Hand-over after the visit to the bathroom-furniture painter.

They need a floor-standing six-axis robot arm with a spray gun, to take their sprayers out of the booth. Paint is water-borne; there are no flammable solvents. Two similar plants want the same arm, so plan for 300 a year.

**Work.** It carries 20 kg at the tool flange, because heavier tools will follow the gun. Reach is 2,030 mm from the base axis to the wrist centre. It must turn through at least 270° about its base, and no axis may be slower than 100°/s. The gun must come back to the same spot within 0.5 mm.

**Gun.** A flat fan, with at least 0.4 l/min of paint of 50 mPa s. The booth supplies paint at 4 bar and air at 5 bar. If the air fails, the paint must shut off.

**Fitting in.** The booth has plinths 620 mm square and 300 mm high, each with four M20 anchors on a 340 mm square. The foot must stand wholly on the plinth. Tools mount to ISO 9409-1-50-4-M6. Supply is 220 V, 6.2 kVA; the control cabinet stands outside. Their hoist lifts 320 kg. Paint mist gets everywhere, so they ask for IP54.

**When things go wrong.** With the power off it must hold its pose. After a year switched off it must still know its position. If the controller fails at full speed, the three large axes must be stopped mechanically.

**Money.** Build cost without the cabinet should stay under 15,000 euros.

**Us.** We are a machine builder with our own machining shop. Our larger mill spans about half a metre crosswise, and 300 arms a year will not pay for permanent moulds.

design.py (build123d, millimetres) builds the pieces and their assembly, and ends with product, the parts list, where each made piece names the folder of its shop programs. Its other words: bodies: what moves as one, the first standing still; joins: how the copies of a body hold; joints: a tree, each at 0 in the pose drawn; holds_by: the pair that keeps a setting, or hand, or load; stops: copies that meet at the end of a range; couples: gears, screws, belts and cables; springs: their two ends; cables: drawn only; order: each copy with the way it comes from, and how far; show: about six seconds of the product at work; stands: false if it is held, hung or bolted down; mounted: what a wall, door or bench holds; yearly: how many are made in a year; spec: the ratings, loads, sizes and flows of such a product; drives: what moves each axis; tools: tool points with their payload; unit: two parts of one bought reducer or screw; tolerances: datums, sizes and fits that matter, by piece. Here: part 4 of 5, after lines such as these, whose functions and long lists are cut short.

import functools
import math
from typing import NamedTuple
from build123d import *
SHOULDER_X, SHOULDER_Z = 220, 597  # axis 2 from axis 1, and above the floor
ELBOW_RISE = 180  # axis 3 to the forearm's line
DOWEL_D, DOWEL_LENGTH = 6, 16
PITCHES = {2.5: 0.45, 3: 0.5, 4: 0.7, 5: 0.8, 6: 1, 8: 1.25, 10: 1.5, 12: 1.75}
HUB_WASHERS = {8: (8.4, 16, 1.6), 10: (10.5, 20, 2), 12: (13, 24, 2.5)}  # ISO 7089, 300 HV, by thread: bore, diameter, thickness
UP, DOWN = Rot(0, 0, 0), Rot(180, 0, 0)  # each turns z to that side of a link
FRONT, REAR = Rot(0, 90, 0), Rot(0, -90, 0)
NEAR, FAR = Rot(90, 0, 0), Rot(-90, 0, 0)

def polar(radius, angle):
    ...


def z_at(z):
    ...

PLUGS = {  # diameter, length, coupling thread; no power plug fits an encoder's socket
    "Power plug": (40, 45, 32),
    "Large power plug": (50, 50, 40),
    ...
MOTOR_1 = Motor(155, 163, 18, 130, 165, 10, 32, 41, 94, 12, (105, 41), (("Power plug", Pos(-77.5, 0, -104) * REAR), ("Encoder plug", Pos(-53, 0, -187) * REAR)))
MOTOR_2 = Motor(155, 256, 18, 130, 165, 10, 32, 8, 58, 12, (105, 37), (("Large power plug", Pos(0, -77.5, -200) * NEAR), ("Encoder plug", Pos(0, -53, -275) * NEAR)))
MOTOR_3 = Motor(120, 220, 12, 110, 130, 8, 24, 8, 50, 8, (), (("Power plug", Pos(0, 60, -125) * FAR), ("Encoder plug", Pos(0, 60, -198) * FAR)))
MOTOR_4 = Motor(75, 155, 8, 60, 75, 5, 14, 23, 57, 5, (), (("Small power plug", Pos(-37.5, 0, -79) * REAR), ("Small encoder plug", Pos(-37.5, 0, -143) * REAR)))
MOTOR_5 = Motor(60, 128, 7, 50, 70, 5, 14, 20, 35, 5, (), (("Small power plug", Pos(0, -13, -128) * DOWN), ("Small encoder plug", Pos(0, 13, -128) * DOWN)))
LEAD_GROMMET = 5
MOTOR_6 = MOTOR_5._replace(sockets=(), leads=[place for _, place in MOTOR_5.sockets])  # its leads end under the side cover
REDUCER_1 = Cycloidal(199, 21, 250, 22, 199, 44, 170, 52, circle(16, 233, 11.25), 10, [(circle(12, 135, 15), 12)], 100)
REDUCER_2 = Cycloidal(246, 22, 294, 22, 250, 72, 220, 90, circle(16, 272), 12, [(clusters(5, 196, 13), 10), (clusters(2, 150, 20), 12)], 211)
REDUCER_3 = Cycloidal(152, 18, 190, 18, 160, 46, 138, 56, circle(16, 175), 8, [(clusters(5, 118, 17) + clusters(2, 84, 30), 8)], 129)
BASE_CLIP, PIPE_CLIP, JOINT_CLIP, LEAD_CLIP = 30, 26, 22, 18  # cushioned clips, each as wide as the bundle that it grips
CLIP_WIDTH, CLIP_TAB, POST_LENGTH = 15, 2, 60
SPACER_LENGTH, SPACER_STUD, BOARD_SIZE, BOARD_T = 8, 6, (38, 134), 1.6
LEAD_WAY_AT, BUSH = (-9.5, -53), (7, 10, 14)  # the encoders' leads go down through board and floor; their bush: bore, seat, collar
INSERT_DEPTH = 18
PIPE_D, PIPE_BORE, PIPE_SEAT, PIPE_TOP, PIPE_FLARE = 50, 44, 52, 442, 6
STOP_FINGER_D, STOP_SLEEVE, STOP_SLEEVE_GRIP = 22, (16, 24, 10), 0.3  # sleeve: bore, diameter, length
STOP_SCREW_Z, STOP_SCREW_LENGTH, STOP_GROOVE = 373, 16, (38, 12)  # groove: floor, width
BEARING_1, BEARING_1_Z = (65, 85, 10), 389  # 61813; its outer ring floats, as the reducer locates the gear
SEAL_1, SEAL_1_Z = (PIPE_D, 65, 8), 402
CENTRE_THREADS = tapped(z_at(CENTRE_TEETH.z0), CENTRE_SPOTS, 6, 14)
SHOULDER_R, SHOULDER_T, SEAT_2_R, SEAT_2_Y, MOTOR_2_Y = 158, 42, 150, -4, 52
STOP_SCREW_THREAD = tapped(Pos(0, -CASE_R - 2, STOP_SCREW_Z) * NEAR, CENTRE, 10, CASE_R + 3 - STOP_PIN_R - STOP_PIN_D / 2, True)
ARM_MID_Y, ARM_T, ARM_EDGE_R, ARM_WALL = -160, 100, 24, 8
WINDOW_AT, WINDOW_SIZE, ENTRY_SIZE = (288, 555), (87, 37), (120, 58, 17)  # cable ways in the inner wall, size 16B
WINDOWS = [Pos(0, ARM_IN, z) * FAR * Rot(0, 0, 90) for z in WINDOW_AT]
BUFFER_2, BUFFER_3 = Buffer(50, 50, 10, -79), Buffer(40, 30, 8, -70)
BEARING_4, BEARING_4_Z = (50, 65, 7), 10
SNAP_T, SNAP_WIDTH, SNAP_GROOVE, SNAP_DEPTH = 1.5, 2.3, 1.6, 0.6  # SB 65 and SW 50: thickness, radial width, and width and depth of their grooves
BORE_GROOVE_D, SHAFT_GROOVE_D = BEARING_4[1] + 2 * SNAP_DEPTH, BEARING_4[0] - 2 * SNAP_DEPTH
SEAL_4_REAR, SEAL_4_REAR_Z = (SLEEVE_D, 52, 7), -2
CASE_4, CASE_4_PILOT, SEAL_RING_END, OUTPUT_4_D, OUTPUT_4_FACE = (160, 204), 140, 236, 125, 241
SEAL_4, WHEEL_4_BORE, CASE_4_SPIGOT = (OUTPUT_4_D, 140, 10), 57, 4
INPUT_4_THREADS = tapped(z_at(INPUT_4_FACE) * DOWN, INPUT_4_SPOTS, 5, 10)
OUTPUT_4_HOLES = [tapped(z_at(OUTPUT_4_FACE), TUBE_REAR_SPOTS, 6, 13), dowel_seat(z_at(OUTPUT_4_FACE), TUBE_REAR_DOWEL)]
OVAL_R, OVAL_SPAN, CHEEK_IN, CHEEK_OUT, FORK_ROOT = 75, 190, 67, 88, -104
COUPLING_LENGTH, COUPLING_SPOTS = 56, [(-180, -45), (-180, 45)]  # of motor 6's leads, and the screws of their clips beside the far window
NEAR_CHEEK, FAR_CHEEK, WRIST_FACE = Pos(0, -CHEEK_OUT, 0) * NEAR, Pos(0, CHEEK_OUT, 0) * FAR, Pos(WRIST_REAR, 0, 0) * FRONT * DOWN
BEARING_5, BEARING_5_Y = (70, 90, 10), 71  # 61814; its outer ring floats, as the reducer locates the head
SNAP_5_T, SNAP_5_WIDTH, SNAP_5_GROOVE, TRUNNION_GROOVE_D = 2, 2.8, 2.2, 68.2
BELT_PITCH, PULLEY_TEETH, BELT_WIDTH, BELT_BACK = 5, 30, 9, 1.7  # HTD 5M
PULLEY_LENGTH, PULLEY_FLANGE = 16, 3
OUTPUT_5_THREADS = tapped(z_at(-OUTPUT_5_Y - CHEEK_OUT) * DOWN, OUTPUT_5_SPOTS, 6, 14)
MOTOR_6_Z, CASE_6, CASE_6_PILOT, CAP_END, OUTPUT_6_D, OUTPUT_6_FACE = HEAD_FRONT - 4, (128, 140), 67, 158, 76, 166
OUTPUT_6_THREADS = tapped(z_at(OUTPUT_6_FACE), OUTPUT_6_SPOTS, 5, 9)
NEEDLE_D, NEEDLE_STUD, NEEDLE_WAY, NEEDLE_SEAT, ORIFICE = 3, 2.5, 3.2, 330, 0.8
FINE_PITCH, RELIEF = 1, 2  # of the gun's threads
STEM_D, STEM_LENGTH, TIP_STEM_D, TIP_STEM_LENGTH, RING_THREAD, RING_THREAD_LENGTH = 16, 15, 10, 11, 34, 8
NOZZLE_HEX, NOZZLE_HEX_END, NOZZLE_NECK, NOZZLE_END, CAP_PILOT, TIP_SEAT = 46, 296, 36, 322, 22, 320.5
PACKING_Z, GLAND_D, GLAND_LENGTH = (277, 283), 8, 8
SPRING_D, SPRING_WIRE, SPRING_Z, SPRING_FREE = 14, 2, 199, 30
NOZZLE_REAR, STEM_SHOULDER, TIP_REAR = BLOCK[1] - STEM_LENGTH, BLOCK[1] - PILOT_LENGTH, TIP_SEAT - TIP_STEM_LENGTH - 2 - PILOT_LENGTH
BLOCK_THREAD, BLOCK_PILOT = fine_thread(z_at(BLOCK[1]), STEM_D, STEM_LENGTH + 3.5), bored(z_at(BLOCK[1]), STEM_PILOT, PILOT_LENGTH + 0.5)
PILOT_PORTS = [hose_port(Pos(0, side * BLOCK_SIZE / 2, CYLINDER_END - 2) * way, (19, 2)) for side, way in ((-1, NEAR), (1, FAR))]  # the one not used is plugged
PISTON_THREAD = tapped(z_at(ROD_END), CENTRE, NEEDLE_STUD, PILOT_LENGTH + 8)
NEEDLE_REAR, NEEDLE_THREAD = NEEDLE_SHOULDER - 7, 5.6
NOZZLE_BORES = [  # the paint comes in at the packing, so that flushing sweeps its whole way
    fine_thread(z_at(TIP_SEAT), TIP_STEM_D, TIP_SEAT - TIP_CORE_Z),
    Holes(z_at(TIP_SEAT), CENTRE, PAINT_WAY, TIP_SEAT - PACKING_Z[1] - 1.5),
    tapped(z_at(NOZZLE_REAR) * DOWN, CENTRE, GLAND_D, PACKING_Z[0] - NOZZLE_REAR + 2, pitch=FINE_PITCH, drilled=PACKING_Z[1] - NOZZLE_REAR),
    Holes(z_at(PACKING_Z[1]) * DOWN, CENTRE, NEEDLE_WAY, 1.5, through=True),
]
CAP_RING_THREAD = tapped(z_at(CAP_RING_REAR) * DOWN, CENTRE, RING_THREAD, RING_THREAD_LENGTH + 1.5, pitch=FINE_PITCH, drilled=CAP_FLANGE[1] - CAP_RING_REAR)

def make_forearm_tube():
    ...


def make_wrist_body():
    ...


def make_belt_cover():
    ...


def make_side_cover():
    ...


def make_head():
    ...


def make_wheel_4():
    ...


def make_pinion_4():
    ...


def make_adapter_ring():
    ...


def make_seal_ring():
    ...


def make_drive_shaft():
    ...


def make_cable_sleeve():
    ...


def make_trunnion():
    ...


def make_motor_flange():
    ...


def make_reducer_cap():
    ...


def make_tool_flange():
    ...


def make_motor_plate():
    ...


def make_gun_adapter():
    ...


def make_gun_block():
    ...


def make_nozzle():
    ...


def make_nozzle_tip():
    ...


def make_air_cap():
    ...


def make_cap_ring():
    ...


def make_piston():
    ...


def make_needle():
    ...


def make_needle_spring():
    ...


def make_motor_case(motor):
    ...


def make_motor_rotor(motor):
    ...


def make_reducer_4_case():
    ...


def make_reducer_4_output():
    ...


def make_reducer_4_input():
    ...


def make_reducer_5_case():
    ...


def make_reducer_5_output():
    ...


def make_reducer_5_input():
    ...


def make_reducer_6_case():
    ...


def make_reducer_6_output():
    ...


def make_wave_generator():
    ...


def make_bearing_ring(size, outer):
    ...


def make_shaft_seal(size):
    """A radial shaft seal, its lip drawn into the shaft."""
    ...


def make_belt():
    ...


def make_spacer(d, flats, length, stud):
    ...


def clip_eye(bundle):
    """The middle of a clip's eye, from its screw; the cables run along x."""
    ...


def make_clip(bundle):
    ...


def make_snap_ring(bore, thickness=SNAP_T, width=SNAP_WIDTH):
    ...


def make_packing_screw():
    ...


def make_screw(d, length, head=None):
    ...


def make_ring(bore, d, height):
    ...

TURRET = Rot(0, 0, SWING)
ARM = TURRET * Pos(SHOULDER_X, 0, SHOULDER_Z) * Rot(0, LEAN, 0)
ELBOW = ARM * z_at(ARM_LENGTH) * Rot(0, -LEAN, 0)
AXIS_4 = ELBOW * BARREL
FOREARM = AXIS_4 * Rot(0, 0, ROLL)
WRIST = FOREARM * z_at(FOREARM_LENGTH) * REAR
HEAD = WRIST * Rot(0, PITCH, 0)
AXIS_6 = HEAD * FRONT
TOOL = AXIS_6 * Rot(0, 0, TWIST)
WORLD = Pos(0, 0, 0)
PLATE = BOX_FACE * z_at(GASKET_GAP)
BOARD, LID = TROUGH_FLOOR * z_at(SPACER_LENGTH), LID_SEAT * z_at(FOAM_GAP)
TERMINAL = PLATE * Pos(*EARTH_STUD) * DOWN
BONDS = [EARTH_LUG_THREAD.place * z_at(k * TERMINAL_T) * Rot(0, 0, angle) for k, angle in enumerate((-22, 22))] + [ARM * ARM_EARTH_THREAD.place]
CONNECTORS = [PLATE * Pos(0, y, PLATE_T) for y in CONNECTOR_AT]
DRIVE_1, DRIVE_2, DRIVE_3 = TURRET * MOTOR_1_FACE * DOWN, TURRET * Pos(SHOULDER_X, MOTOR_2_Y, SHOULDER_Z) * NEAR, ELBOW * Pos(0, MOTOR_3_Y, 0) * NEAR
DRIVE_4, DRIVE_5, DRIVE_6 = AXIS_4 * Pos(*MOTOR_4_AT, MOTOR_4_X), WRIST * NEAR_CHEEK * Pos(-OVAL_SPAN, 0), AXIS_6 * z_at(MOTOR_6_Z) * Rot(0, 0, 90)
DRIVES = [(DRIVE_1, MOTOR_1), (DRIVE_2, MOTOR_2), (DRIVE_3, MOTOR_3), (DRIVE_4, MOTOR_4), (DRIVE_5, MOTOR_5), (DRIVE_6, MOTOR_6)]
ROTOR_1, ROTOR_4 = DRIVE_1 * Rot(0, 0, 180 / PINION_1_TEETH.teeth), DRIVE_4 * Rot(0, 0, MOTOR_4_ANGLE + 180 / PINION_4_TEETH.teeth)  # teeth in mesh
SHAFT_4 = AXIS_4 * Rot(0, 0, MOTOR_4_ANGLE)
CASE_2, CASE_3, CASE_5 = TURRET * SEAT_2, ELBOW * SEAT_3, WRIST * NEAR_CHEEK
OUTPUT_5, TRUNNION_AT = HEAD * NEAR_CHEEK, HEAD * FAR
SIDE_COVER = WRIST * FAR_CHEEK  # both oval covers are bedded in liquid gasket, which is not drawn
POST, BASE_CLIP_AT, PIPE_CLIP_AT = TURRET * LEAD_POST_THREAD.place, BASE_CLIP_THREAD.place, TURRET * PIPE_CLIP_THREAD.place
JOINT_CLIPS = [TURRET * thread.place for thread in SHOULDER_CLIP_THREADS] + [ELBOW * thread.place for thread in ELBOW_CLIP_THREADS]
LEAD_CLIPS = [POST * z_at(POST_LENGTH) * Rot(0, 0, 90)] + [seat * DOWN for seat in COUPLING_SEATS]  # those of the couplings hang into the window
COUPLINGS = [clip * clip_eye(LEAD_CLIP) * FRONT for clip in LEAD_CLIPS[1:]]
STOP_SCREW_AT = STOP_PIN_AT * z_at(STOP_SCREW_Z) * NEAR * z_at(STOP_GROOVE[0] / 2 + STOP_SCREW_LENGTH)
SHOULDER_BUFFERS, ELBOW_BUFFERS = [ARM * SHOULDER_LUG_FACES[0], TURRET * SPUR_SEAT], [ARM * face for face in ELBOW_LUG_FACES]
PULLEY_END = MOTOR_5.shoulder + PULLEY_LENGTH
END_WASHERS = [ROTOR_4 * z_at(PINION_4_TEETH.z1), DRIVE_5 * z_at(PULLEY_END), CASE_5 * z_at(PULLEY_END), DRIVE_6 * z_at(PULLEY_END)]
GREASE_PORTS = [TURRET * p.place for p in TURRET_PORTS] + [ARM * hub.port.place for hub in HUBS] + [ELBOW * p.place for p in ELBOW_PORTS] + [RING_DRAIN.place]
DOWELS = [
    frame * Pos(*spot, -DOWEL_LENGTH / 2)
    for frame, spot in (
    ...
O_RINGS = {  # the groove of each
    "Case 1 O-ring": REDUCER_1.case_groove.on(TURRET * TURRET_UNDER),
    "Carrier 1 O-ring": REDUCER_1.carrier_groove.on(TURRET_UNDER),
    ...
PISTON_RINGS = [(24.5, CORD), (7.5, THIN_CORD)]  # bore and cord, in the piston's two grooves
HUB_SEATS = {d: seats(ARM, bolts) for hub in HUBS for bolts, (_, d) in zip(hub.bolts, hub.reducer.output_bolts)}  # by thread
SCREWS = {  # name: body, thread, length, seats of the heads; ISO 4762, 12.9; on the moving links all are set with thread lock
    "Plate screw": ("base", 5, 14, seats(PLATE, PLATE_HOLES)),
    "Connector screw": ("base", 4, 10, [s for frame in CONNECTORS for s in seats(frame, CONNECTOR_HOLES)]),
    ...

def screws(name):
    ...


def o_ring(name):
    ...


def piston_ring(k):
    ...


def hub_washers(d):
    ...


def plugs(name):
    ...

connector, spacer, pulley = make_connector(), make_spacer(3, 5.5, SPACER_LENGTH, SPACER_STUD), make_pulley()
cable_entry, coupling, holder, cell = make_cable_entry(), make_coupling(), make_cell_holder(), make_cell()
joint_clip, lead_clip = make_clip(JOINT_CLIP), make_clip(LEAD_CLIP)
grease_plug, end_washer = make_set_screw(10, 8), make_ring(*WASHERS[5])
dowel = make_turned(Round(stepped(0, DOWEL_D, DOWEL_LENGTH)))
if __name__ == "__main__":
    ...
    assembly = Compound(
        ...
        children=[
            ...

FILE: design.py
            AXIS_4 * z_at(BEARING_4_Z - SNAP_T) * make_snap_ring(SHAFT_GROOVE_D),  # Shaft snap ring-1
            DRIVE_4 * make_motor_case(MOTOR_4),  # Motor 4-1
            ROTOR_4 * make_motor_rotor(MOTOR_4),  # Motor 4 rotor-1
            ROTOR_4 * make_pinion_4(),  # Pinion 4-1
            SHAFT_4 * make_wheel_4(),  # Wheel 4-1
            SHAFT_4 * make_drive_shaft(),  # Drive shaft-1
            SHAFT_4 * make_reducer_4_input(),  # Reducer 4 wave generator-1
            AXIS_4 * make_reducer_4_case(),  # Reducer 4 case-1
            FOREARM * make_reducer_4_output(),  # Reducer 4 output-1
            AXIS_4 * make_adapter_ring(),  # Adapter ring-1
            AXIS_4 * make_seal_ring(),  # Seal ring-1
            AXIS_4 * z_at(SEAL_RING_END) * DOWN * make_shaft_seal(SEAL_4),  # Forearm seal-1
            FOREARM * make_cable_sleeve(),  # Cable sleeve-1
            FOREARM * make_forearm_tube(),  # Forearm tube-1
            WRIST * make_wrist_body(),  # Wrist body-1
            CASE_5 * make_belt_cover(),  # Belt cover-1
            SIDE_COVER * make_side_cover(),  # Side cover-1
            DRIVE_5 * make_motor_plate(),  # Motor plate-1
            DRIVE_5 * make_motor_case(MOTOR_5),  # Motor 5-1
            DRIVE_5 * make_motor_rotor(MOTOR_5),  # Motor 5 rotor-1
            DRIVE_6 * make_motor_case(MOTOR_6),  # Motor 6-1
            DRIVE_6 * make_motor_rotor(MOTOR_6),  # Motor 6 rotor-1
            DRIVE_5 * z_at(MOTOR_5.shoulder) * pulley,  # Pulley-1
            CASE_5 * z_at(PULLEY_END) * DOWN * pulley,  # Pulley-2
            CASE_5 * Pos(-OVAL_SPAN / 2, 0, PULLEY_END - (PULLEY_LENGTH + BELT_WIDTH) / 2) * make_belt(),  # Toothed belt-1
            *[place * end_washer for place in END_WASHERS],  # End washer
            CASE_5 * make_reducer_5_case(),  # Reducer 5 case-1
            CASE_5 * make_reducer_5_input(),  # Reducer 5 wave generator-1
            OUTPUT_5 * make_reducer_5_output(),  # Reducer 5 output-1
            HEAD * make_head(),  # Head-1
            TRUNNION_AT * make_trunnion(),  # Trunnion-1
            TRUNNION_AT * z_at(BEARING_5_Y) * make_bearing_ring(BEARING_5, False),  # Trunnion bearing inner ring-1
            TRUNNION_AT * z_at(BEARING_5_Y) * make_bearing_ring(BEARING_5, True),  # Trunnion bearing outer ring-1
            TRUNNION_AT * z_at(BEARING_5_Y - SNAP_5_T) * make_snap_ring(TRUNNION_GROOVE_D, SNAP_5_T, SNAP_5_WIDTH),  # Trunnion snap ring-1
            AXIS_6 * make_motor_flange(),  # Motor flange-1
            AXIS_6 * make_reducer_6_case(),  # Reducer 6 case-1
            DRIVE_6 * make_wave_generator(),  # Reducer 6 wave generator-1
            TOOL * make_reducer_6_output(),  # Reducer 6 output-1
            AXIS_6 * make_reducer_cap(),  # Reducer cap-1

            TOOL * make_tool_flange(),  # Tool flange-1
            TOOL * make_gun_adapter(),  # Gun adapter-1
            TOOL * make_gun_block(),  # Gun block-1
            TOOL * z_at(SPRING_Z) * make_needle_spring(),  # Needle spring-1
            TOOL * make_piston(),  # Piston-1
            piston_ring(0),  # Piston O-ring-1
            piston_ring(1),  # Rod O-ring-1
            TOOL * make_needle(),  # Needle-1
            TOOL * z_at(PACKING_Z[0]) * make_ring(NEEDLE_D - 0.04, NOZZLE_BORES[2].core, PACKING_Z[1] - PACKING_Z[0]),  # Needle packing-1
            TOOL * z_at(PACKING_Z[0]) * make_packing_screw(),  # Packing screw-1
            TOOL * make_nozzle(),  # Nozzle-1
            TOOL * make_nozzle_tip(),  # Nozzle tip-1
            TOOL * make_air_cap(),  # Air cap-1
            TOOL * make_cap_ring(),  # Cap ring-1
            TOOL * PILOT_PORTS[1].seats()[0] * make_screw(PILOT_PORTS[1].d, 7, (14, 3, 5)),  # Port plug-1
            POST * make_spacer(6, 10, POST_LENGTH, 10),  # Clip post-1
            BASE_CLIP_AT * make_clip(BASE_CLIP),  # Base clip-1
            PIPE_CLIP_AT * make_clip(PIPE_CLIP),  # Pipe clip-1
            *[place * joint_clip for place in JOINT_CLIPS],  # Joint clip
            *[place * lead_clip for place in LEAD_CLIPS],  # Lead clip
            COUPLINGS[0] * coupling,  # Power coupling-1
            COUPLINGS[1] * coupling,  # Encoder coupling-1
            *[ARM * place * cable_entry for place in WINDOWS],  # Cable entry
            *plugs("Power plug"),  # Power plug
            *plugs("Encoder plug"),  # Encoder plug
            *plugs("Large power plug"),  # Large power plug
            *plugs("Small power plug"),  # Small power plug
            *plugs("Small encoder plug"),  # Small encoder plug
            *[place * grease_plug for place in GREASE_PORTS],  # Grease plug
            *[place * dowel for place in DOWELS],  # Dowel
            o_ring("Case 1 O-ring"),  # Case 1 O-ring-1
            o_ring("Carrier 1 O-ring"),  # Carrier 1 O-ring-1
            o_ring("Motor 1 O-ring"),  # Motor 1 O-ring-1
            o_ring("Case 2 O-ring"),  # Case 2 O-ring-1
            o_ring("Carrier 2 O-ring"),  # Carrier 2 O-ring-1
            o_ring("Motor 2 O-ring"),  # Motor 2 O-ring-1
            o_ring("Case 3 O-ring"),  # Case 3 O-ring-1
            o_ring("Carrier 3 O-ring"),  # Carrier 3 O-ring-1
            o_ring("Motor 3 O-ring"),  # Motor 3 O-ring-1
            o_ring("Case 4 O-ring"),  # Case 4 O-ring-1
            o_ring("Adapter O-ring"),  # Adapter O-ring-1
            o_ring("Seal ring O-ring"),  # Seal ring O-ring-1
            o_ring("Rear cover O-ring"),  # Rear cover O-ring-1
            o_ring("Pinion way O-ring"),  # Pinion way O-ring-1
            o_ring("Motor 4 O-ring"),  # Motor 4 O-ring-1
            o_ring("Motor 6 O-ring"),  # Motor 6 O-ring-1
            o_ring("Case 6 O-ring"),  # Case 6 O-ring-1
            o_ring("Output 6 O-ring"),  # Output 6 O-ring-1
            o_ring("Tip O-ring"),  # Tip O-ring-1
            *hub_washers(8),  # Hub washer M8
            *hub_washers(10),  # Hub washer M10
            *hub_washers(12),  # Hub washer M12
            *screws("Plate screw"),  # Plate screw
            *screws("Connector screw"),  # Connector screw
            *screws("Board screw"),  # Board screw
            *screws("Lid screw"),  # Lid screw
            *screws("Earth screw"),  # Earth screw
            *screws("Terminal screw"),  # Terminal screw
            *screws("Base bond screw"),  # Base bond screw
            *screws("Arm bond screw"),  # Arm bond screw
            *screws("Ring screw"),  # Ring screw
            *screws("Carrier 1 screw"),  # Carrier 1 screw
            *screws("Case 1 screw"),  # Case 1 screw
            *screws("Centre gear screw"),  # Centre gear screw
            *screws("Pinion 1 screw, thread lock"),  # Pinion 1 screw, thread lock
            *screws("Motor 1 screw"),  # Motor 1 screw
            *screws("Case 2 screw"),  # Case 2 screw
            *screws("Motor 2 screw"),  # Motor 2 screw
            *screws("Input 2 screw, thread lock"),  # Input 2 screw, thread lock
            *screws("Shoulder outer screw"),  # Shoulder outer screw
            *screws("Shoulder inner screw"),  # Shoulder inner screw
            *screws("Elbow screw"),  # Elbow screw
            *screws("Entry screw"),  # Entry screw
            *screws("Base clip screw"),  # Base clip screw
            *screws("Pipe clip screw"),  # Pipe clip screw
            *screws("Lead clip screw"),  # Lead clip screw
            *screws("Coupling clip screw"),  # Coupling clip screw
            *screws("Shoulder clip screw"),  # Shoulder clip screw
            *screws("Elbow clip screw"),  # Elbow clip screw
            *screws("Case 3 screw"),  # Case 3 screw
            *screws("Motor 3 screw"),  # Motor 3 screw
            *screws("Input 3 screw, thread lock"),  # Input 3 screw, thread lock
            *screws("Adapter screw"),  # Adapter screw
            *screws("Case 4 screw"),  # Case 4 screw
            *screws("Drive shaft screw"),  # Drive shaft screw
            *screws("Rear cover screw"),  # Rear cover screw
            *screws("Motor 4 screw"),  # Motor 4 screw
            *screws("Pinion 4 screw, thread lock"),  # Pinion 4 screw, thread lock
            *screws("Tube screw"),  # Tube screw
            *screws("Wrist screw"),  # Wrist screw
            *screws("Motor 5 screw"),  # Motor 5 screw
            *screws("Motor plate screw"),  # Motor plate screw
            *screws("Motor pulley screw, thread lock"),  # Motor pulley screw, thread lock
            *screws("Input pulley screw, thread lock"),  # Input pulley screw, thread lock
            *screws("Case 5 screw"),  # Case 5 screw
            *screws("Belt cover screw"),  # Belt cover screw
            *screws("Side cover screw"),  # Side cover screw
            *screws("Head screw"),  # Head screw
            *screws("Trunnion screw"),  # Trunnion screw
            *screws("Motor 6 screw"),  # Motor 6 screw
            *screws("Case 6 screw"),  # Case 6 screw
            *screws("Wave generator screw, thread lock"),  # Wave generator screw, thread lock
            *screws("Flange screw"),  # Flange screw
            *screws("Gun adapter screw"),  # Gun adapter screw
            *screws("Gun block screw"),  # Gun block screw
        ]
    )


# ================================================================ the product
def numbers(vector, digits=3):
    return [round(v, digits) for v in vector]


def point(frame, x=0, y=0, z=0):
    return numbers((frame * Pos(x, y, z)).position)


def way(frame, x=0, y=0, z=1, length=1):
    return numbers(((frame * Pos(x, y, z)).position - frame.position).normalized() * length, 6)


def copies(*names):
    """Copies by name: every copy of a kind of screw or hub washer, the first of any other piece, or the one that is numbered."""
    counts = {name: len(screw[3]) for name, screw in SCREWS.items()} | {f"Hub washer M{d}": len(places) for d, places in HUB_SEATS.items()}
    count = lambda name: counts.get(name, 1)
    return [copy for name in names for copy in ([name] if name.rpartition("-")[2].isdigit() else [f"{name}-{k + 1}" for k in range(count(name))])]


def numbered(name, *which):
    return [f"{name}-{k}" for k in which]


def thread(place, d, pitch, length, male=False):
    """A thread from the face at place, length along its z."""
    return {"male": male, "d": d, "pitch": pitch, "from": point(place), "to": point(place, z=length)}


def threads(*groups):
    return [thread(h.place * Pos(x, y), h.d, h.pitch, -h.depth) for h in groups if h.kind == "tap" for x, y in h.spots]


def stem_thread(d, start, end):
    return thread(z_at(start), d, FINE_PITCH, end - start, True)


def made(name, material, finish, **more):
    return {name: {"folder": name.lower().replace(" ", "_"), "material": material, "finish": finish, **more}}


def unit(label, finish, **parts):
    """The parts of one bought unit: grams, and threads if it has any."""
    return {name.replace("_", " "): {"bought": label, "material": "steel", "finish": finish, "grams": part[0], "threads": part[1] if len(part) > 1 else []} for name, part in parts.items()}


def servo(name, motor, rating, grams):
    sockets = [thread(place, PLUGS[plug][2], 1, PLUGS[plug][1] / 2, True) for plug, place in motor.sockets]
    label = f"AC servo motor {motor.frame} frame, {rating}, 17 bit absolute encoder, keyed shaft with oil seal"
    return {
        name: {"bought": label, "material": "aluminium", "finish": MOTOR_PAINT, "grams": round(0.72 * grams), "threads": sockets},
        f"{name} rotor": {"bought": label, "material": "steel", "finish": "steel", "grams": round(0.28 * grams), "threads": threads(motor.end_hole)},
    }


def bought(name, label, material, finish, grams, **more):
    return {name: {"bought": label, "material": material, "finish": finish, "grams": grams, **more}}


def bearing(name, label, size, grams):
    return unit(f"ball bearing {label} {size[0]}x{size[1]}x{size[2]}, clearance C3", "steel", **{f"{name} inner ring": [0.45 * grams], f"{name} outer ring": [0.55 * grams]})


def shaft_seal(name, size, grams):
    return bought(name, "radial shaft seal DIN 3760 {}x{}x{} FKM".format(*size), "rubber FKM", "black rubber", grams)


def stop_buffer(name, buffer, grams):
    stud = thread(UP, buffer.thread, PITCHES[buffer.thread], -buffer.thread, True)
    return bought(name, f"polyurethane stop buffer {buffer.d}x{buffer.height} with M{buffer.thread} stud, 95 Shore A", "TPU", "black rubber", grams, threads=[stud])


PAINT, MOTOR_PAINT, SHEATH = "#c6c9dd paint", "#b3b6cb paint", "#9a9db2 plastic"
IRON, A356 = "ductile iron", "aluminium A356"  # EN-GJS-500-7, and aged to T6 by the foundry
AL, GEAR_STEEL, STAINLESS, VALVE_STEEL = "aluminium 6061-T6", "case-hardening steel 16MnCr5", "stainless steel 303", "stainless steel 420"
PLUG_RATINGS = [("6 poles, 630 V 30 A", 110), ("6 poles, 630 V 70 A", 240), ("8 poles, 60 V 3 A", 40), ("7 poles, 630 V 16 A", 25), ("8 poles, 30 V 2 A", 12)]  # and grams
PIECES = {
    **made("Base", IRON, PAINT),
    **made("Plate gasket", "rubber NBR", "black rubber"),
    **made("Connector plate", "mild steel S235", "zinc steel"),
    **made("Battery board", "FR4", "green plastic"),
    **made("Axis 1 ring", IRON, PAINT),
    **made("Stop pin", "alloy steel 42CrMo4", "zinc steel"),
    **made("Cable pipe", "steel C45", "blackened steel"),
    **made("Centre gear", GEAR_STEEL, "steel"),
    **made("Pinion 1", GEAR_STEEL, "steel"),
    **made("Turret", IRON, PAINT),
    **made("Lower arm", A356, PAINT),
    **made("Elbow housing", A356, PAINT),
    **made("Rear cover", A356, PAINT),
    **made("Pinion 4", GEAR_STEEL, "steel"),
    **made("Wheel 4", GEAR_STEEL, "steel"),
    **made("Drive shaft", "steel C45", "steel"),
    **made("Adapter ring", AL, PAINT),
    **made("Seal ring", AL, PAINT),
    **made("Cable sleeve", AL, "anodised aluminium"),
    **made("Forearm tube", A356, PAINT),
    **made("Wrist body", A356, PAINT),
    **made("Belt cover", A356, PAINT),
    **made("Side cover", A356, PAINT),
    **made("Motor plate", "mild steel S235", "zinc steel"),
    **made("Pulley", AL, "anodised aluminium"),
    **made("Head", A356, PAINT),
    **made("Trunnion", "steel C45", "blackened steel"),
    **made("Motor flange", AL, PAINT),
    **made("Reducer cap", AL, PAINT),
    **made("Tool flange", STAINLESS, "stainless steel"),
    **made("Gun adapter", AL, "nickel"),
    **made("Gun block", AL, "nickel", threads=threads(BLOCK_THREAD)),
    **made("Needle spring", "stainless steel 304", "stainless steel"),
    **made("Piston", AL, "anodised aluminium", threads=threads(PISTON_THREAD)),
    **made("Needle", VALVE_STEEL, "stainless steel", threads=[thread(z_at(NEEDLE_REAR), NEEDLE_STUD, PITCHES[NEEDLE_STUD], NEEDLE_THREAD, True)]),
    **made(
        "Nozzle",
        STAINLESS,
        "stainless steel",
        threads=threads(*NOZZLE_BORES) + [stem_thread(STEM_D, NOZZLE_REAR, STEM_SHOULDER - RELIEF), stem_thread(RING_THREAD, NOZZLE_END - RING_THREAD_LENGTH, NOZZLE_END)],
    ),
    **made("Nozzle tip", VALVE_STEEL, "stainless steel", threads=[stem_thread(TIP_STEM_D, TIP_SEAT - TIP_STEM_LENGTH, TIP_SEAT - RELIEF)]),
    **made("Air cap", STAINLESS, "stainless steel"),
    **made("Cap ring", STAINLESS, "stainless steel", threads=threads(CAP_RING_THREAD)),
    **made("Battery lid", "mild steel S235", PAINT),
    **made("Lid gasket", "foam", "black rubber"),
    **servo("Motor 1", MOTOR_1, "2.5 kW, 9.5 N m rated, 28 N m peak, 2500 rpm rated, 3500 top, 24 V brake 16 N m", 12500),
    **servo("Motor 2", MOTOR_2, "4.5 kW, 15 N m rated, 45 N m peak, 3000 rpm rated, 4500 top, 24 V brake 24 N m", 19000),
    **servo("Motor 3", MOTOR_3, "2 kW, 6.4 N m rated, 19 N m peak, 3000 rpm rated, 4500 top, 24 V brake 10 N m", 8500),
    **servo("Motor 4", MOTOR_4, "750 W, 2.4 N m rated, 7.2 N m peak, 3000 rpm rated, 5000 top, 24 V brake 2.5 N m", 2900),
    **servo("Motor 5", MOTOR_5, "400 W, 1.27 N m rated, 3.8 N m peak, 3000 rpm rated, 5000 top, 24 V brake 1.3 N m", 1600),
    **servo("Motor 6", MOTOR_6, "400 W, 1.27 N m rated, 3.8 N m peak, 3000 rpm rated, 5000 top, 24 V brake 1.3 N m, flexible leads", 1600),
    **unit(
        "hollow cycloidal reducer size 120C, ratio 36.75, 1176 N m, with main bearings for 3920 N m and 7840 N m at an emergency stop",
        "steel",
        Reducer_1_case=[7700],
        Reducer_1_carrier=[11800, threads(*REDUCER_1.output_holes)],
        Reducer_1_input=[1500, threads(CENTRE_THREADS)],
    ),
    **unit(
        "cycloidal reducer size 160E, ratio 129, 1568 N m, with main bearings for 3920 N m",
        "steel",
        Reducer_2_case=[9500],
        Reducer_2_carrier=[16000, threads(*REDUCER_2.output_holes)],
        Reducer_2_input_gear=[700],
    ),
    **unit(
        "cycloidal reducer size 80N, ratio 129, 784 N m, with main bearings for 2150 N m",
        "steel",
        Reducer_3_case=[3200],
        Reducer_3_carrier=[5800, threads(*REDUCER_3.output_holes)],
        Reducer_3_input_gear=[350],
    ),
    **unit(
        "hollow strain wave reducer size 40, ratio 50, with cross roller bearing",
        "steel",
        Reducer_4_case=[2200],
        Reducer_4_output=[2100, threads(*OUTPUT_4_HOLES)],
        Reducer_4_wave_generator=[1100, threads(INPUT_4_THREADS)],
    ),
    **unit(
        "sealed strain wave reducer size 25, ratio 80, with input shaft and cross roller bearing",
        "steel",
        Reducer_5_case=[850],
        Reducer_5_output=[500, threads(OUTPUT_5_THREADS)],
        Reducer_5_wave_generator=[250, threads(MOTOR_5.end_hole)],
    ),
    **unit(
        "strain wave reducer size 25, ratio 50, with cross roller bearing",
        "steel",
        Reducer_6_case=[700],
        Reducer_6_output=[650, threads(OUTPUT_6_THREADS)],
        Reducer_6_wave_generator=[150],
    ),
    **bearing("Centre bearing", "61813-2RS", BEARING_1, 130),
    **bearing("Shaft bearing", "61810", BEARING_4, 52),
    **bearing("Trunnion bearing", "61814-2RS", BEARING_5, 140),
    **shaft_seal("Pipe seal", SEAL_1, 18),
    **shaft_seal("Sleeve seal", SEAL_4_REAR, 11),
    **shaft_seal("Forearm seal", SEAL_4, 45),
    **bought("Toothed belt", "toothed belt HTD 530-5M-9, 5 mm pitch", "rubber CR", "black rubber", 18),
    **bought("Power connector", "modular heavy duty connector size 16B, 690 V, crimp contacts: 12 poles 40 A, 20 poles 16 A and earth, coded", "aluminium", MOTOR_PAINT, 330),
    **bought("Signal connector", "heavy duty connector size 16B, crimp contacts: 40 poles and screen, 50 V 2 A, coded", "aluminium", MOTOR_PAINT, 330),
    **bought("Spacer", f"hexagon spacer M3x{SPACER_LENGTH}, male and female", "brass", "brass", 2, threads=[thread(UP, 3, 0.5, -SPACER_STUD, True), thread(z_at(SPACER_LENGTH), 3, 0.5, -6)]),
    **bought("Lead bush", "push-in rubber bush {}x{} with a collar".format(*BUSH), "rubber NBR", "black rubber", 1),
    **bought("Earth terminal", "crimp ring terminal DIN 46234 M4, 2.5 mm2", "copper", "tin", 1),
    **bought("Bond terminal", "crimp ring terminal DIN 46234 M6, 2.5 mm2", "copper", "tin", 1.5),
    **bought("Toothed washer", "serrated lock washer DIN 6798 A M6", "steel", "zinc steel", 0.4),
    **bought("Cell holder", "cell holder AA with solder pins", "PA6", "black plastic", 5),
    **bought("Backup cell", "primary lithium thionyl chloride cell ER14505 (LS14500), 3.6 V 2.4 Ah", "steel", "#6a3d9a plastic", 18),
    **bought("Cable gland", "cable gland M32x1.5 with insert for four cables", "brass", "nickel", 75, threads=[thread(UP, 32, 1.5, -10, True)]),
    **stop_buffer("Shoulder buffer", BUFFER_2, 150),
    **stop_buffer("Stop buffer", BUFFER_3, 62),
    **bought("Stop sleeve", "polyurethane buffer bush {}x{}x{}, 95 Shore A".format(*STOP_SLEEVE), "TPU", "black rubber", 3),
    "Stop pin screw, thread lock": {"bought": f"ISO4026 M{STOP_SCREW_THREAD.d}x{STOP_SCREW_LENGTH}"},
    **bought("Bore snap ring", f"snap ring SB {BEARING_4[1]} for a bore", "spring steel", "blackened steel", 5, flexible=True),
    **bought("Shaft snap ring", f"snap ring SW {BEARING_4[0]} for a shaft", "spring steel", "blackened steel", 4, flexible=True),
    **bought("Trunnion snap ring", f"snap ring SW {BEARING_5[0]} for a shaft", "spring steel", "blackened steel", 10, flexible=True),
    **bought("Port plug", "screw plug DIN 908 G1/8 with bonded seal", "brass", "nickel", 7, threads=[thread(UP, PILOT_PORTS[1].d, PILOT_PORTS[1].pitch, -7, True)]),
    **bought("Needle packing", "PTFE chevron packing set 3x7x6 with its support ring", "PTFE", "white plastic", 0.4),
    **bought("Packing screw", "hollow lock screw M8x1x8 with a through hexagon, A2", "stainless steel 304", "stainless steel", 2, threads=[thread(UP, GLAND_D, FINE_PITCH, -GLAND_LENGTH, True)]),
    **bought("Grease plug", "taper screw plug DIN 906 M10x1, coated with thread sealant", "steel", "zinc steel", 4, threads=[thread(UP, 10, 1, -8, True)]),
    **bought("Pinion washer", "washer DIN 440 M12", "steel", "zinc steel", 43),
    **bought("End washer", "washer DIN 440 M5", "steel", "zinc steel", 4),
    **bought("Clip post", "hexagon spacer M6x60, male and female", "steel", "zinc steel", 38, threads=[thread(UP, 6, 1, -10, True), thread(z_at(POST_LENGTH), 6, 1, -12)]),
    **bought("Base clip", f"cushioned cable clip DIN 3016, {BASE_CLIP} x {CLIP_WIDTH}, for M6", "steel", "zinc steel", 23),
    **bought("Pipe clip", f"cushioned cable clip DIN 3016, {PIPE_CLIP} x {CLIP_WIDTH}, for M6", "steel", "zinc steel", 20),
    **bought("Joint clip", f"cushioned cable clip DIN 3016, {JOINT_CLIP} x {CLIP_WIDTH}, for M6", "steel", "zinc steel", 17),
    **bought("Lead clip", f"cushioned cable clip DIN 3016, {LEAD_CLIP} x {CLIP_WIDTH}, for M6", "steel", "zinc steel", 15),
    **bought("Power coupling", "keyed round in-line plug and socket M16, 7 poles, 630 V 16 A", "zinc", MOTOR_PAINT, 45),
    **bought("Encoder coupling", "keyed round in-line plug and socket M12, 8 poles, 30 V 2 A", "zinc", MOTOR_PAINT, 35),
    **bought("Cable entry", "split cable entry frame for a size 16B cut-out, with gasket and strain-relieving inserts for eight cables", "PA6", "black plastic", 75),
    **{f"Hub washer M{d}": {"bought": f"ISO7089 M{d}"} for d in HUB_WASHERS},
    **{
        name: {"bought": f"keyed angled round plug M{d}, {rating}", "material": "zinc", "finish": MOTOR_PAINT, "grams": grams, "threads": [thread(UP, d, 1, length / 2 + 2)]}
        for (name, (_, length, d)), (rating, grams) in zip(PLUGS.items(), PLUG_RATINGS)
    },
    "Dowel": {"bought": f"ISO2338 {DOWEL_D}x{DOWEL_LENGTH}"},
    **{name: {"bought": "ORING {}x{}".format(*ring), "material": "rubber FKM"} for name, ring in zip(("Piston O-ring", "Rod O-ring"), PISTON_RINGS)},
    **{name: {"bought": f"ORING {g.bore:g}x{g.cord}", "material": "rubber FKM" if name == "Tip O-ring" else "rubber NBR"} for name, g in O_RINGS.items()},
    **{name: {"bought": f"ISO4762 M{d}x{length}"} for name, (_, d, length, _) in SCREWS.items()},
}

BODIES = {
    "base": ["Base", "Axis 1 ring", "Cable pipe", "Reducer 1 carrier"],
    "turret": ["Turret", "Stop pin", "Stop sleeve", "Reducer 1 case", "Centre bearing outer ring", "Pipe seal", "Motor 1", "Motor 2", "Reducer 2 case", "Case 1 O-ring", "Case 2 O-ring"]
    + ["Motor 1 O-ring", "Motor 2 O-ring", "Power plug-1", "Large power plug", *numbered("Encoder plug", 1, 2), *numbered("Grease plug", 1, 2, 3)]
    + ["Stop pin screw, thread lock", "Shoulder buffer-2", "Clip post", "Pipe clip", "Lead clip-1", *numbered("Joint clip", 1, 2, 3)],
    "centre gear": ["Centre gear", "Reducer 1 input", "Centre bearing inner ring"],
    "rotor 1": ["Motor 1 rotor", "Pinion 1", "Pinion washer"],
    "rotor 2": ["Motor 2 rotor", "Reducer 2 input gear"],
    "lower arm": ["Lower arm", "Reducer 2 carrier", "Reducer 3 carrier", "Carrier 2 O-ring", "Carrier 3 O-ring", "Shoulder buffer-1", *numbered("Stop buffer", 1, 2), "Bond terminal-3", "Toothed washer-2"]
    + [*numbered("Grease plug", 4, 5), *numbered("Dowel", 2, 3), *numbered("Cable entry", 1, 2), *(f"Hub washer M{d}" for d in HUB_WASHERS)],
    "elbow": ["Elbow housing", "Reducer 3 case", "Motor 3", "Motor 4", "Rear cover", "Cable gland", "Sleeve seal", "Shaft bearing outer ring", "Adapter ring", "Reducer 4 case"]
    + ["Seal ring", "Forearm seal", "Case 3 O-ring", "Motor 3 O-ring", "Case 4 O-ring", "Motor 4 O-ring", "Power plug-2", "Encoder plug-3", "Dowel-4", *numbered("Joint clip", 4, 5)]
    + ["Bore snap ring", "Adapter O-ring", "Seal ring O-ring", "Rear cover O-ring", "Pinion way O-ring", "Small power plug-1", "Small encoder plug-1", *numbered("Grease plug", 6, 7, 8)],
    "rotor 3": ["Motor 3 rotor", "Reducer 3 input gear"],
    "shaft 4": ["Drive shaft", "Wheel 4", "Reducer 4 wave generator", "Shaft bearing inner ring", "Shaft snap ring"],
    "rotor 4": ["Motor 4 rotor", "Pinion 4", "End washer-1"],
    "forearm": ["Forearm tube", "Reducer 4 output", "Cable sleeve", "Wrist body", "Belt cover", "Side cover", "Motor plate", "Motor 5", "Toothed belt", "Reducer 5 case"]
    + ["Trunnion bearing outer ring", "Small power plug-2", "Small encoder plug-2", "Power coupling", "Encoder coupling", *numbered("Lead clip", 2, 3), *numbered("Dowel", 5, 6)],
    "rotor 5": ["Motor 5 rotor", "Pulley-1", "End washer-2"],
    "input 5": ["Reducer 5 wave generator", "Pulley-2", "End washer-3"],
    "head": ["Head", "Reducer 5 output", "Trunnion", "Trunnion bearing inner ring", "Motor flange", "Motor 6", "Reducer 6 case", "Reducer cap", "Motor 6 O-ring", "Case 6 O-ring"]
    + ["Trunnion snap ring"],
    "rotor 6": ["Motor 6 rotor", "Reducer 6 wave generator", "End washer-4"],
    "tool": ["Tool flange", "Reducer 6 output", "Dowel-7", "Output 6 O-ring", "Gun adapter", "Gun block", "Port plug", "Needle spring", "Nozzle", "Needle packing", "Packing screw"]
    + ["Nozzle tip", "Tip O-ring", "Air cap", "Cap ring"],
    "needle": ["Needle", "Piston", "Piston O-ring", "Rod O-ring"],
}


def hinge(name, on, moves, frame, limits=None, posed=0):
    joint = {"name": name, "type": "hinge", "on": on, "moves": moves, "at": point(frame), "axis": way(frame)}
    return {**joint, "range": [round(limit - posed, 1) for limit in limits]} if limits else joint


def seated(rim, *registers):
    """Tolerances of pilots and seats: a face, the diameter under it, its band, and perhaps its position. The first and its face, rim further out, are the datums."""
    features = [{"at": point(face, d / 2, z=-2), "size": size, "ra": 1.6, **dict(zip(["position"], zone))} for face, d, size, *zone in registers]
    face, d, _ = registers[0]
    return {"general": "ISO 2768-mK", "datums": [point(face, d / 2 + rim), features[0]["at"]], "features": features}


def held(bore, size="H7", *position):
    return bore.place, bore.d, size, *position


def pilots(*bores):
    return [held(bore, "H8") for bore in bores]


def in_line(rim, first_bore, second_bore):
    """Two seats of one axis, bored in one set-up."""
    return seated(rim, held(first_bore), held(second_bore, "H7", 0.03))


def put(frame, travel, *names):
    """A step of the order: the pieces come in against the frame's z."""
    return {"put": [name for name in names if name[0] == "@"] + copies(*(name for name in names if name[0] != "@")), "from": way(frame), "travel": travel}


def first(*names):
    return {"put": [name for name in names if name[0] == "@"] + copies(*(name for name in names if name[0] != "@"))}


def screw_in(*names):
    return [put(SCREWS[name][3][0], SCREWS[name][2] + 10, name) for name in names]


def screw_with_washers(name):
    """Each hub screw gets its washer first, and the two go in as one."""
    _, d, length, places = SCREWS[name]
    pairs = zip(copies(name), copies(f"Hub washer M{d}"), places)
    return [step for screw, washer, place in pairs for step in (group(f"{screw} set", first(screw), put(place * DOWN, length + 2, washer)), put(place, length + 10, f"@{screw} set"))]


def clip_on(piece, clips, screw, start=1):
    """Clips that face different ways, each followed by its screw."""
    return [step for k, clip in enumerate(clips) for step in (put(clip, 20, f"{piece}-{start + k}"), put(clip, 22, f"{screw}-{k + 1}"))]


def screw_from_side(name, frame):
    """Screws behind a flange: each is brought in from the side, toward the frame's z."""
    _, _, length, places = SCREWS[name]
    line = Axis(frame)
    outward = lambda p: (p - line.position - line.direction * (p - line.position).dot(line.direction)).normalized()
    return [{"put": [copy], "path": [way(place, length=length + 3), numbers(outward(place.position) * 90)]} for copy, place in zip(copies(name), places)]


def lay_in(*names):
    return [put(O_RINGS[name].place, 120, name) for name in names]


def plug_in(*motors):
    """The two plugs of each of these motors."""
    sockets = [(k + 1, plug, frame * place) for k, (frame, motor) in enumerate(DRIVES) for plug, place in motor.sockets]
    return [put(place, 30, f"{plug}-{sum(kind == plug for _, kind, _ in sockets[: i + 1])}") for i, (k, plug, place) in enumerate(sockets) if k in motors]


def grease(*ports):
    return [put(GREASE_PORTS[k - 1], 15, f"Grease plug-{k}") for k in ports]


def group(name, *steps):
    return {"group": name, "steps": [step for item in steps for step in (item if isinstance(item, list) else [item])]}


# The harness is drawn in from the motors to the base, its crimped contacts ahead, before each clip, entry and cover closes over it.
# Last, the contacts are clicked into the connectors and the plate is closed. The harness is no step of this order
# Axis 1 is joined upside down: the turret stands in a fixture, and the base is lowered over its dowel and screwed from above.
ORDER = group(
    "robot",
    group(
        "connector plate",
        first("Connector plate"),
        put(PLATE, 40, "Power connector", "Signal connector"),
        screw_in("Connector screw"),
        put(TERMINAL, 30, "Earth terminal"),
        screw_in("Terminal screw"),
    ),
    group(
        "axis 1",
        group(
            "reducer 1",
            first("Reducer 1 case", "Reducer 1 carrier", "Reducer 1 input"),
            lay_in("Case 1 O-ring", "Carrier 1 O-ring"),
            put(DOWN, 20, "Dowel-8"),
            put(UP, 20, "Centre gear"),
            screw_in("Centre gear screw"),
            put(UP, 20, "Centre bearing inner ring", "Centre bearing outer ring"),
        ),
        first("Turret"),
        put(DOWN, 120, "Pipe seal"),
        put(DOWN, 120, "@reducer 1"),
        screw_in("Case 1 screw"),
    ),
    group(
        "pedestal",
        first("Base"),
        put(UP, 20, "Dowel-1"),
        group("ring", first("Axis 1 ring"), put(DOWN, 230, "Cable pipe"), grease(9)),
        put(UP, 30, "@ring"),
        screw_in("Ring screw"),
        put(UP, 220, "@axis 1"),
        screw_in("Carrier 1 screw"),
        put(DOWN, 120, "Base clip"),
        screw_in("Base clip screw"),
    ),
    first("@pedestal"),
    group("stop pin", first("Stop pin"), put(DOWN, 20, "Stop sleeve")),
    put(UP, 150, "@stop pin"),
    put(STOP_SCREW_AT, 25, "Stop pin screw, thread lock"),
    put(UP, 200, "Clip post"),
    put(UP, 200, "Lead clip-1"),
    put(PIPE_CLIP_AT, 250, "Pipe clip"),
    screw_in("Lead clip screw", "Pipe clip screw"),
    lay_in("Motor 1 O-ring"),
    group("drive 1", first("Motor 1", "Motor 1 rotor"), put(DRIVE_1, 70, "Pinion 1"), put(DRIVE_1, 10, "Pinion washer"), screw_in("Pinion 1 screw, thread lock")),
    put(UP, 330, "@drive 1"),
    screw_in("Motor 1 screw"),
    group("reducer 2", first("Reducer 2 case", "Reducer 2 carrier", "Reducer 2 input gear"), lay_in("Case 2 O-ring", "Carrier 2 O-ring"), put(CASE_2, 20, "Dowel-2")),
    put(CASE_2, 220, "@reducer 2"),
    screw_in("Case 2 screw"),
    lay_in("Motor 2 O-ring"),
    put(CASE_2 * DOWN, 80, "Motor 2", "Motor 2 rotor"),
    screw_in("Motor 2 screw"),
    put(CASE_2, 110, "Input 2 screw, thread lock"),
    put(SHOULDER_BUFFERS[1], 15, "Shoulder buffer-2"),
    group("arm", first("Lower arm"), put(SHOULDER_BUFFERS[0], 15, "Shoulder buffer-1"), [put(seat, 15, f"Stop buffer-{k + 1}") for k, seat in enumerate(ELBOW_BUFFERS)]),
    put(CASE_2, 120, "@arm"),
    screw_with_washers("Shoulder outer screw"),
    screw_with_washers("Shoulder inner screw"),
    group(
        "elbow",
        first("Elbow housing"),
        group("reducer 3", first("Reducer 3 case", "Reducer 3 carrier", "Reducer 3 input gear"), lay_in("Case 3 O-ring", "Carrier 3 O-ring"), put(CASE_3, 20, "Dowel-3")),
        put(CASE_3, 130, "@reducer 3"),
        screw_in("Case 3 screw"),
        lay_in("Motor 3 O-ring"),
        put(CASE_3 * DOWN, 140, "Motor 3", "Motor 3 rotor"),
        screw_in("Motor 3 screw"),
        put(CASE_3, 110, "Input 3 screw, thread lock"),
        put(AXIS_4 * DOWN, 30, "Bore snap ring"),
        lay_in("Adapter O-ring"),
        put(AXIS_4, 20, "Adapter ring"),
        screw_in("Adapter screw"),
        group(
            "reducer 4",
            first("Reducer 4 case", "Reducer 4 output", "Reducer 4 wave generator"),
            lay_in("Case 4 O-ring", "Seal ring O-ring"),
            group("shaft 4", first("Drive shaft"), put(AXIS_4 * DOWN, 40, "Wheel 4")),
            put(AXIS_4 * DOWN, 20, "@shaft 4"),
            screw_from_side("Drive shaft screw", AXIS_4),
            put(AXIS_4, 260, "Cable sleeve"),
            put(AXIS_4, 20, "Dowel-5"),
        ),
        put(AXIS_4, 180, "@reducer 4"),
        group("seal ring", first("Seal ring"), put(AXIS_4, 20, "Forearm seal")),
        put(AXIS_4, 60, "@seal ring"),
        screw_in("Case 4 screw"),
        put(AXIS_4 * DOWN, 30, "Shaft bearing inner ring", "Shaft bearing outer ring"),  # warmed, so that no force goes through the reducer
        put(AXIS_4 * DOWN, 20, "Shaft snap ring"),
        put(AXIS_4 * DOWN, 20, "Dowel-4"),
        lay_in("Rear cover O-ring", "Pinion way O-ring"),
        group("rear cover", first("Rear cover"), put(AXIS_4, 30, "Sleeve seal"), put(AXIS_4 * DOWN, 20, "Cable gland")),
        put(AXIS_4 * DOWN, 130, "@rear cover"),
        screw_in("Rear cover screw"),
        lay_in("Motor 4 O-ring"),
        group("drive 4", first("Motor 4", "Motor 4 rotor"), put(DRIVE_4, 50, "Pinion 4"), put(DRIVE_4, 10, "End washer-1"), screw_in("Pinion 4 screw, thread lock")),
        put(AXIS_4 * DOWN, 160, "@drive 4"),
        screw_in("Motor 4 screw"),
    ),
    put(CASE_3 * DOWN, 80, "@elbow"),
    screw_with_washers("Elbow screw"),
    put(AXIS_4, 30, "Forearm tube"),
    screw_from_side("Tube screw", AXIS_4),
    group(
        "wrist",
        first("Wrist body"),
        put(WRIST * WRIST_FACE, 20, "Dowel-6"),
        put(WRIST * FRONT, 200, "Head"),
        put(CASE_5, 50, "Reducer 5 case", "Reducer 5 output", "Reducer 5 wave generator"),
        screw_in("Case 5 screw"),
        put(TRUNNION_AT, 180, "Head screw"),
        group("trunnion", first("Trunnion"), put(CASE_5, 40, "Trunnion bearing inner ring", "Trunnion bearing outer ring"), put(CASE_5, 20, "Trunnion snap ring")),
        put(TRUNNION_AT, 40, "@trunnion"),
        screw_in("Trunnion screw"),
        group(
            "drive 6",
            first("Motor flange"),
            lay_in("Motor 6 O-ring"),
            put(AXIS_6 * DOWN, 50, "Motor 6", "Motor 6 rotor"),
            screw_in("Motor 6 screw"),
            group("reducer 6", first("Reducer 6 case", "Reducer 6 output", "Reducer 6 wave generator"), lay_in("Case 6 O-ring", "Output 6 O-ring")),
            put(AXIS_6, 40, "@reducer 6"),
            put(AXIS_6, 50, "End washer-4"),
            put(AXIS_6, 60, "Wave generator screw, thread lock"),
        ),
        put(AXIS_6, 170, "@drive 6"),
        put(AXIS_6, 40, "Reducer cap"),
        screw_in("Case 6 screw"),
        put(AXIS_6, 20, "Tool flange"),
        screw_in("Flange screw"),
        group(
            "drive 5",
            first("Motor 5", "Motor 5 rotor"),
            put(CASE_5, 50, "Motor plate"),
            screw_in("Motor 5 screw"),
            put(CASE_5, 30, "Pulley-1"),
            put(CASE_5, 10, "End washer-2"),
            screw_in("Motor pulley screw, thread lock"),
        ),
        put(CASE_5, 160, "@drive 5"),
        put(CASE_5, 30, "Toothed belt"),
        put(CASE_5, 30, "Pulley-2"),
        put(CASE_5, 10, "End washer-3"),
        screw_in("Input pulley screw, thread lock", "Motor plate screw"),
    ),
    put(AXIS_4, 30, "@wrist"),
    screw_from_side("Wrist screw", AXIS_4),
    put(ARM * FAR, 30, *numbered("Cable entry", 1, 2)),
    screw_in("Entry screw"),
    clip_on("Joint clip", JOINT_CLIPS[:3], "Shoulder clip screw"),
    clip_on("Joint clip", JOINT_CLIPS[3:], "Elbow clip screw", 4),
    put(BONDS[2], 20, "Bond terminal-3"),
    put(BONDS[2], 20, "Toothed washer-2"),
    screw_in("Arm bond screw"),
    plug_in(1, 2, 3, 4, 5),
    [group(name, first(name), put(place, 45, f"Lead clip-{k + 2}")) for k, (name, place) in enumerate(zip(("Power coupling", "Encoder coupling"), COUPLINGS))],
    put(SIDE_COVER, 40, "@Power coupling"),
    put(SIDE_COVER, 40, "@Encoder coupling"),
    screw_in("Coupling clip screw"),
    put(UP, 40, "Lead bush", *numbered("Spacer", 1, 2, 3, 4)),
    group("board", first("Battery board"), put(UP, 20, *numbered("Cell holder", 1, 2, 3))),
    put(UP, 30, "@board"),
    put(UP, 60, "Board screw"),
    put(UP, 25, *numbered("Backup cell", 1, 2, 3)),
    put(UP, 15, "Lid gasket"),
    put(UP, 15, "Battery lid"),
    screw_in("Lid screw"),
    put(PLATE, 30, "Bond terminal-1"),
    put(PLATE, 30, "Bond terminal-2"),
    put(PLATE, 30, "Toothed washer-1"),
    screw_in("Base bond screw", "Earth screw"),
    put(PLATE, 40, "Plate gasket"),
    put(PLATE, 100, "@connector plate"),
    screw_in("Plate screw"),
    grease(*range(1, 9)),
    put(CASE_5, 60, "Belt cover"),
    put(SIDE_COVER, 30, "Side cover"),
    screw_in("Belt cover screw", "Side cover screw"),
    put(TOOL, 20, "Dowel-7"),
    put(TOOL, 20, "Gun adapter"),
    put(TOOL, 45, "Gun adapter screw"),
    put(TOOL, 30, "Needle spring"),
    group(
        "gun",
        first("Gun block"),
        put(TOOL * FAR, 15, "Port plug"),
        group("needle", first("Piston"), put(TOOL, 40, "Piston O-ring"), put(TOOL, 20, "Rod O-ring"), put(TOOL, 20, "Needle")),
        put(TOOL * DOWN, 130, "@needle"),
        group("nozzle", first("Nozzle"), put(TOOL * DOWN, 30, "Needle packing"), put(TOOL * DOWN, 25, "Packing screw")),
        put(TOOL, 100, "@nozzle"),
        lay_in("Tip O-ring"),
        put(TOOL, 30, "Nozzle tip"),
        put(TOOL, 20, "Air cap"),
        put(TOOL, 35, "Cap ring"),
    ),
    put(TOOL, 20, "@gun"),
    put(TOOL, 55, "Gun block screw"),
)["steps"]


def run(body, frame, *stations):
    """Stations of a cable on one body: x, y, z and the heading there, in the frame."""
    return [(body, Vector(point(frame, *s[:3])), Vector(way(frame, *s[3:]))) for s in stations]

def strand(trunk, x, y):
    """One cable's stations in a bundle that starts upright, so far off its middle."""
    off, last, stations = Vector(x, y), trunk[0][2], []
    for body, at, heading in trunk:
        off, last = off - (last + heading) * (off.dot(heading) / (1 + last.dot(heading))), heading
        stations.append((body, at + off, heading))
    return stations


def cable(d, stations, finish=SHEATH):
    return {"d": d, "finish": finish, "through": [[body, numbers(at, 1), numbers(heading)] for body, at, heading in stations]}


def contact(connector, row, column):
    """Where a cable leaves the insert of a connector."""
    return run("base", CONNECTORS[connector], (-35 + 13 * row, 7 * column, -INSERT_DEPTH, 0, 0, -1))


def through_clip(body, clip, bundle, hand):
    """Along the clip's x, or against it if hand is -1."""
    return run(body, clip * clip_eye(bundle), *((side * hand * CLIP_WIDTH / 2, 0, 0, hand, 0, 0) for side in (-1, 1)))


def through_entry(window, hand):
    """Out of the lower arm, or into it if hand is -1."""
    return run("lower arm", ARM * window, *((0, 0, z, 0, 0, hand) for z in (-4, ENTRY_SIZE[2])[::hand]))


def in_bundle(name, over_joints=()):
    """From the connector box round both loops in the base, up the cable pipe, and on along as many legs as the cable has further lays."""
    in_pipe, *lays = LAYS[name]
    stations, trunk = reverse(strand(IN_BASE, *in_pipe)) + run("turret", WORLD, (*in_pipe, PIPE_TOP - PIPE_FLARE, 0, 0, 1)), []
    for leg, lay in zip((OVER_PIPE, over_joints or TO_ELBOW, TO_WRIST), lays):
        trunk += leg
        stations += strand(trunk, *lay)[-len(leg) :]
    return stations


def to_motor_5(z, plug):
    return run("forearm", WRIST, (-244, 22, z, 5, 8, 0), (-OVAL_SPAN - PLUGS[plug][0] / 2, 50, z, 1, 0, 0))


def at_coupling(side, end):
    """Where a cable meets the rear end of a coupling, or its front end if end is 1."""
    middle = (WRIST.inverse() * COUPLINGS[side < 0]).position
    return run("forearm", WRIST, (middle.X + end * COUPLING_LENGTH / 2, middle.Y, middle.Z, 1, 0, 0))


def to_coupling(side):
    return run("forearm", WRIST, (-252, 10, 3.3 * side, 8, 6, 0), (-227.5, 54, 19 * side, 0, 9, 2 * side)) + at_coupling(side, -1)


def motor_6_lead(side):
    """From its coupling under the side cover, and into the head through the trunnion."""
    over_cheek = run("forearm", WRIST, (-110, 97, 22 * side, 1, 0, 0), (-22, 98, 4 * side, 1, 0, 0))
    in_head = (10, 68, 4 * side, 0, -1, 0), (-24, 39, 6 * side, -1, 0, 0), (-50, 41, 9 * side, -1, 0, 0), (-72, 20, 12 * side, 0, -1, 0), (-51, -1, 13 * side, 1, 0, 0)
    return at_coupling(side, 1) + over_cheek + run("head", HEAD, *in_head, (MOTOR_6_Z - MOTOR_6.length - LEAD_GROMMET, -1, 13 * side, 1, 0, 0))


def from_terminal(body, terminal):
    return run(body, terminal, (16, 0, 2.6, 1, 0, 0))


def reverse(stations):
    return [(body, at, -heading) for body, at, heading in stations[::-1]]


def battery_lead(socket, lay, pole):
    """From its socket down through the bush, and round a loop that lets the connector plate come out."""
    start, way = Vector(socket), Vector(LEAD_WAY_AT) + Vector(lay)
    top, along = (start + way) / 2, way - start
    over_board = (*socket, BOARD_T, 0, 0, 1), (*socket, 9, 0, 0, 1), (top.X, top.Y, 17, along.X, along.Y, 0), (way.X, way.Y, 9, 0, 0, -1), (way.X, way.Y, -20, 0, 0, -1)
    loop = (-110 + pole / 2, 62 + lay[1], 150 + lay[0], 1, 0, 0), (-88 + pole / 2, 44, 124 + pole, 0, -1, -1), (-125, 30, 124 + pole, -1, 0, 0)
    return run("base", BOARD, *over_board) + run("base", WORLD, *loop) + run("base", CONNECTORS[1], (pole, 0, -INSERT_DEPTH, 0, 0, 1))


def on_shoulder(radius, angle, y, lean=0):
    """A station over the rim of the shoulder, heading forward along it and leaning toward the far side."""
    (x, z), (dx, dz) = polar(radius, angle), polar(1, angle - 90)
    return run("turret", TURRET, (SHOULDER_X + x, y, SHOULDER_Z + z, dx, lean, dz))


# The harness. From the clip over the pipe it hangs free down the pipe and round the base to the next clip: the 155 degrees of
# axis 1 twist 900 mm of it, at 172 degrees a metre. A service loop beyond lets the connector plate come out. Clips lead it over the shoulder
# and round the elbow, clear of the stops. Behind the lower arm, two free loops follow axes 2 and 3. Sleeves and ties are not drawn
LAYS = {  # where each cable lies in the bundle: in base and pipe, in the clip over the pipe, in the joint clips, in the forearm
    "power 1": [(-10, 0), (-6.5, 4.5)],
    "encoder 1": [(-8.5, -8.5), (-9, -4)],
    "power 2": [(-3, 8.5)],
    "encoder 2": [(6, 9.5)],
    "power 3": [(9.5, -4), (8.5, 0), (5.5, -1)],
    "encoder 3": [(10, 5), (5, 7.5), (3.5, 6.5)],
    "power 4": [(-1.5, -11), (-2.5, -9), (-4.5, -6)],
    "encoder 4": [(5.5, -10.5), (6.5, -7.5), (2, -7.5)],
    "power 5": [(-0.5, 0), (-0.5, 10), (-6.5, 4.5), (-3.3, 3.3)],
    "encoder 5": [(-4, -5), (-3.5, -2.5), (-8, -1), (-3.3, -3.3)],
    "power 6": [(2, -5.5), (2, -3.5), (-2, 0.5), (3.3, 3.3)],
    "encoder 6": [(5, 2), (1, 3), (-2, 8), (3.3, -3.3)],
    "earth": [(13, 1), (9.5, 6), (8, 4.5)],
}
IN_BASE = (
    run("base", WORLD, (0, 0, 200, 0, 0, -1), (-62, 0, 138, -1, 0, 0), (-116, -56, 130, 0, -10, -1), (-10, -142, 112, 10, 0, -1))
    + through_clip("base", BASE_CLIP_AT, BASE_CLIP, -1)
    + run("base", WORLD, (24, 138, 58, -1, 0, 0), (-60, 62, 60, -2, -10, 0), (-124, 0, 82, -10, 0, 2))
)
OVER_PIPE = through_clip("turret", PIPE_CLIP_AT, PIPE_CLIP, -1)
TO_ARM = (
    run("turret", TURRET, (20, -10, 664, 4, 0, 9))
    + through_clip("turret", JOINT_CLIPS[0], JOINT_CLIP, -1)
    + on_shoulder(SHOULDER_R + 15, 109, -9)
    + through_clip("turret", JOINT_CLIPS[1], JOINT_CLIP, -1)
    + on_shoulder(SHOULDER_R + 16, 64, -18)
    + through_clip("turret", JOINT_CLIPS[2], JOINT_CLIP, -1)
    + run("turret", TURRET * Pos(SHOULDER_X, 0, SHOULDER_Z), (121, 86, 130, 0, 1, 0))
    + run("lower arm", ARM, (58, 172, 216, -62, 0, 78), (0, 86, WINDOW_AT[0], 0, -1, 0))
)
TO_ELBOW = (
    TO_ARM
    + through_entry(WINDOWS[0], -1)
    + run("lower arm", ARM, (0, ARM_MID_Y, WINDOW_AT[0] + 48, 0, 0, 1), (0, ARM_MID_Y, WINDOW_AT[1] - 48, 0, 0, 1))
    + through_entry(WINDOWS[1], 1)
    + run("lower arm", ARM, (24, 66, WINDOW_AT[1], 3, 10, 0))
    + run("elbow", ELBOW, (18, 118, -180, 0, 0, 1), (-18, 72, -118, -6, -8, 0))
    + through_clip("elbow", JOINT_CLIPS[3], JOINT_CLIP, -1)
    + run("elbow", ELBOW, (-74, -30, -92, -79, 0, 61))
    + through_clip("elbow", JOINT_CLIPS[4], JOINT_CLIP, -1)
)
TO_WRIST = run("elbow", ELBOW, (-130, -20, 100, 0, 0, 1), (-62, 0, ELBOW_RISE, 1, 0, 0), (-10, 0, ELBOW_RISE, 1, 0, 0))
TO_WRIST += run("forearm", WRIST, (-420, 0, 0, 1, 0, 0), (-310, 0, 0, 1, 0, 0))
PAST_MOTOR_1 = run("turret", TURRET, (-18, 46, 590, 0, 1, 0), (-66, 90, 580, -10, 0, -2), (-185, 90, 563, -1, 0, 0), (-234, 20, 563, 0, -1, 0))
OVER_MOTOR_1 = run("turret", TURRET, (-20, 16, 616, -1, 6, 8), (-70, 62, 646, -1, 0, 0), (-155, 62, 646, -1, 0, 0), (-192, 14, 646, 0, -1, 0))
MOTOR_2_WAYS = [
    run("turret", TURRET, (-2, 56, 496, 0, 1, 0), (-2, 110, 496, 0, 1, 0), (195, MOTOR_2_Y + 200, 486, 1, 0, 0)),
    run("turret", TURRET, (7, 56, 496, 0, 1, 0), (7, 110, 496, 0, 1, 0), (90, 290, 520, 6, 8, 1), (206, MOTOR_2_Y + 275, 529, 1, 0, 0)),
]
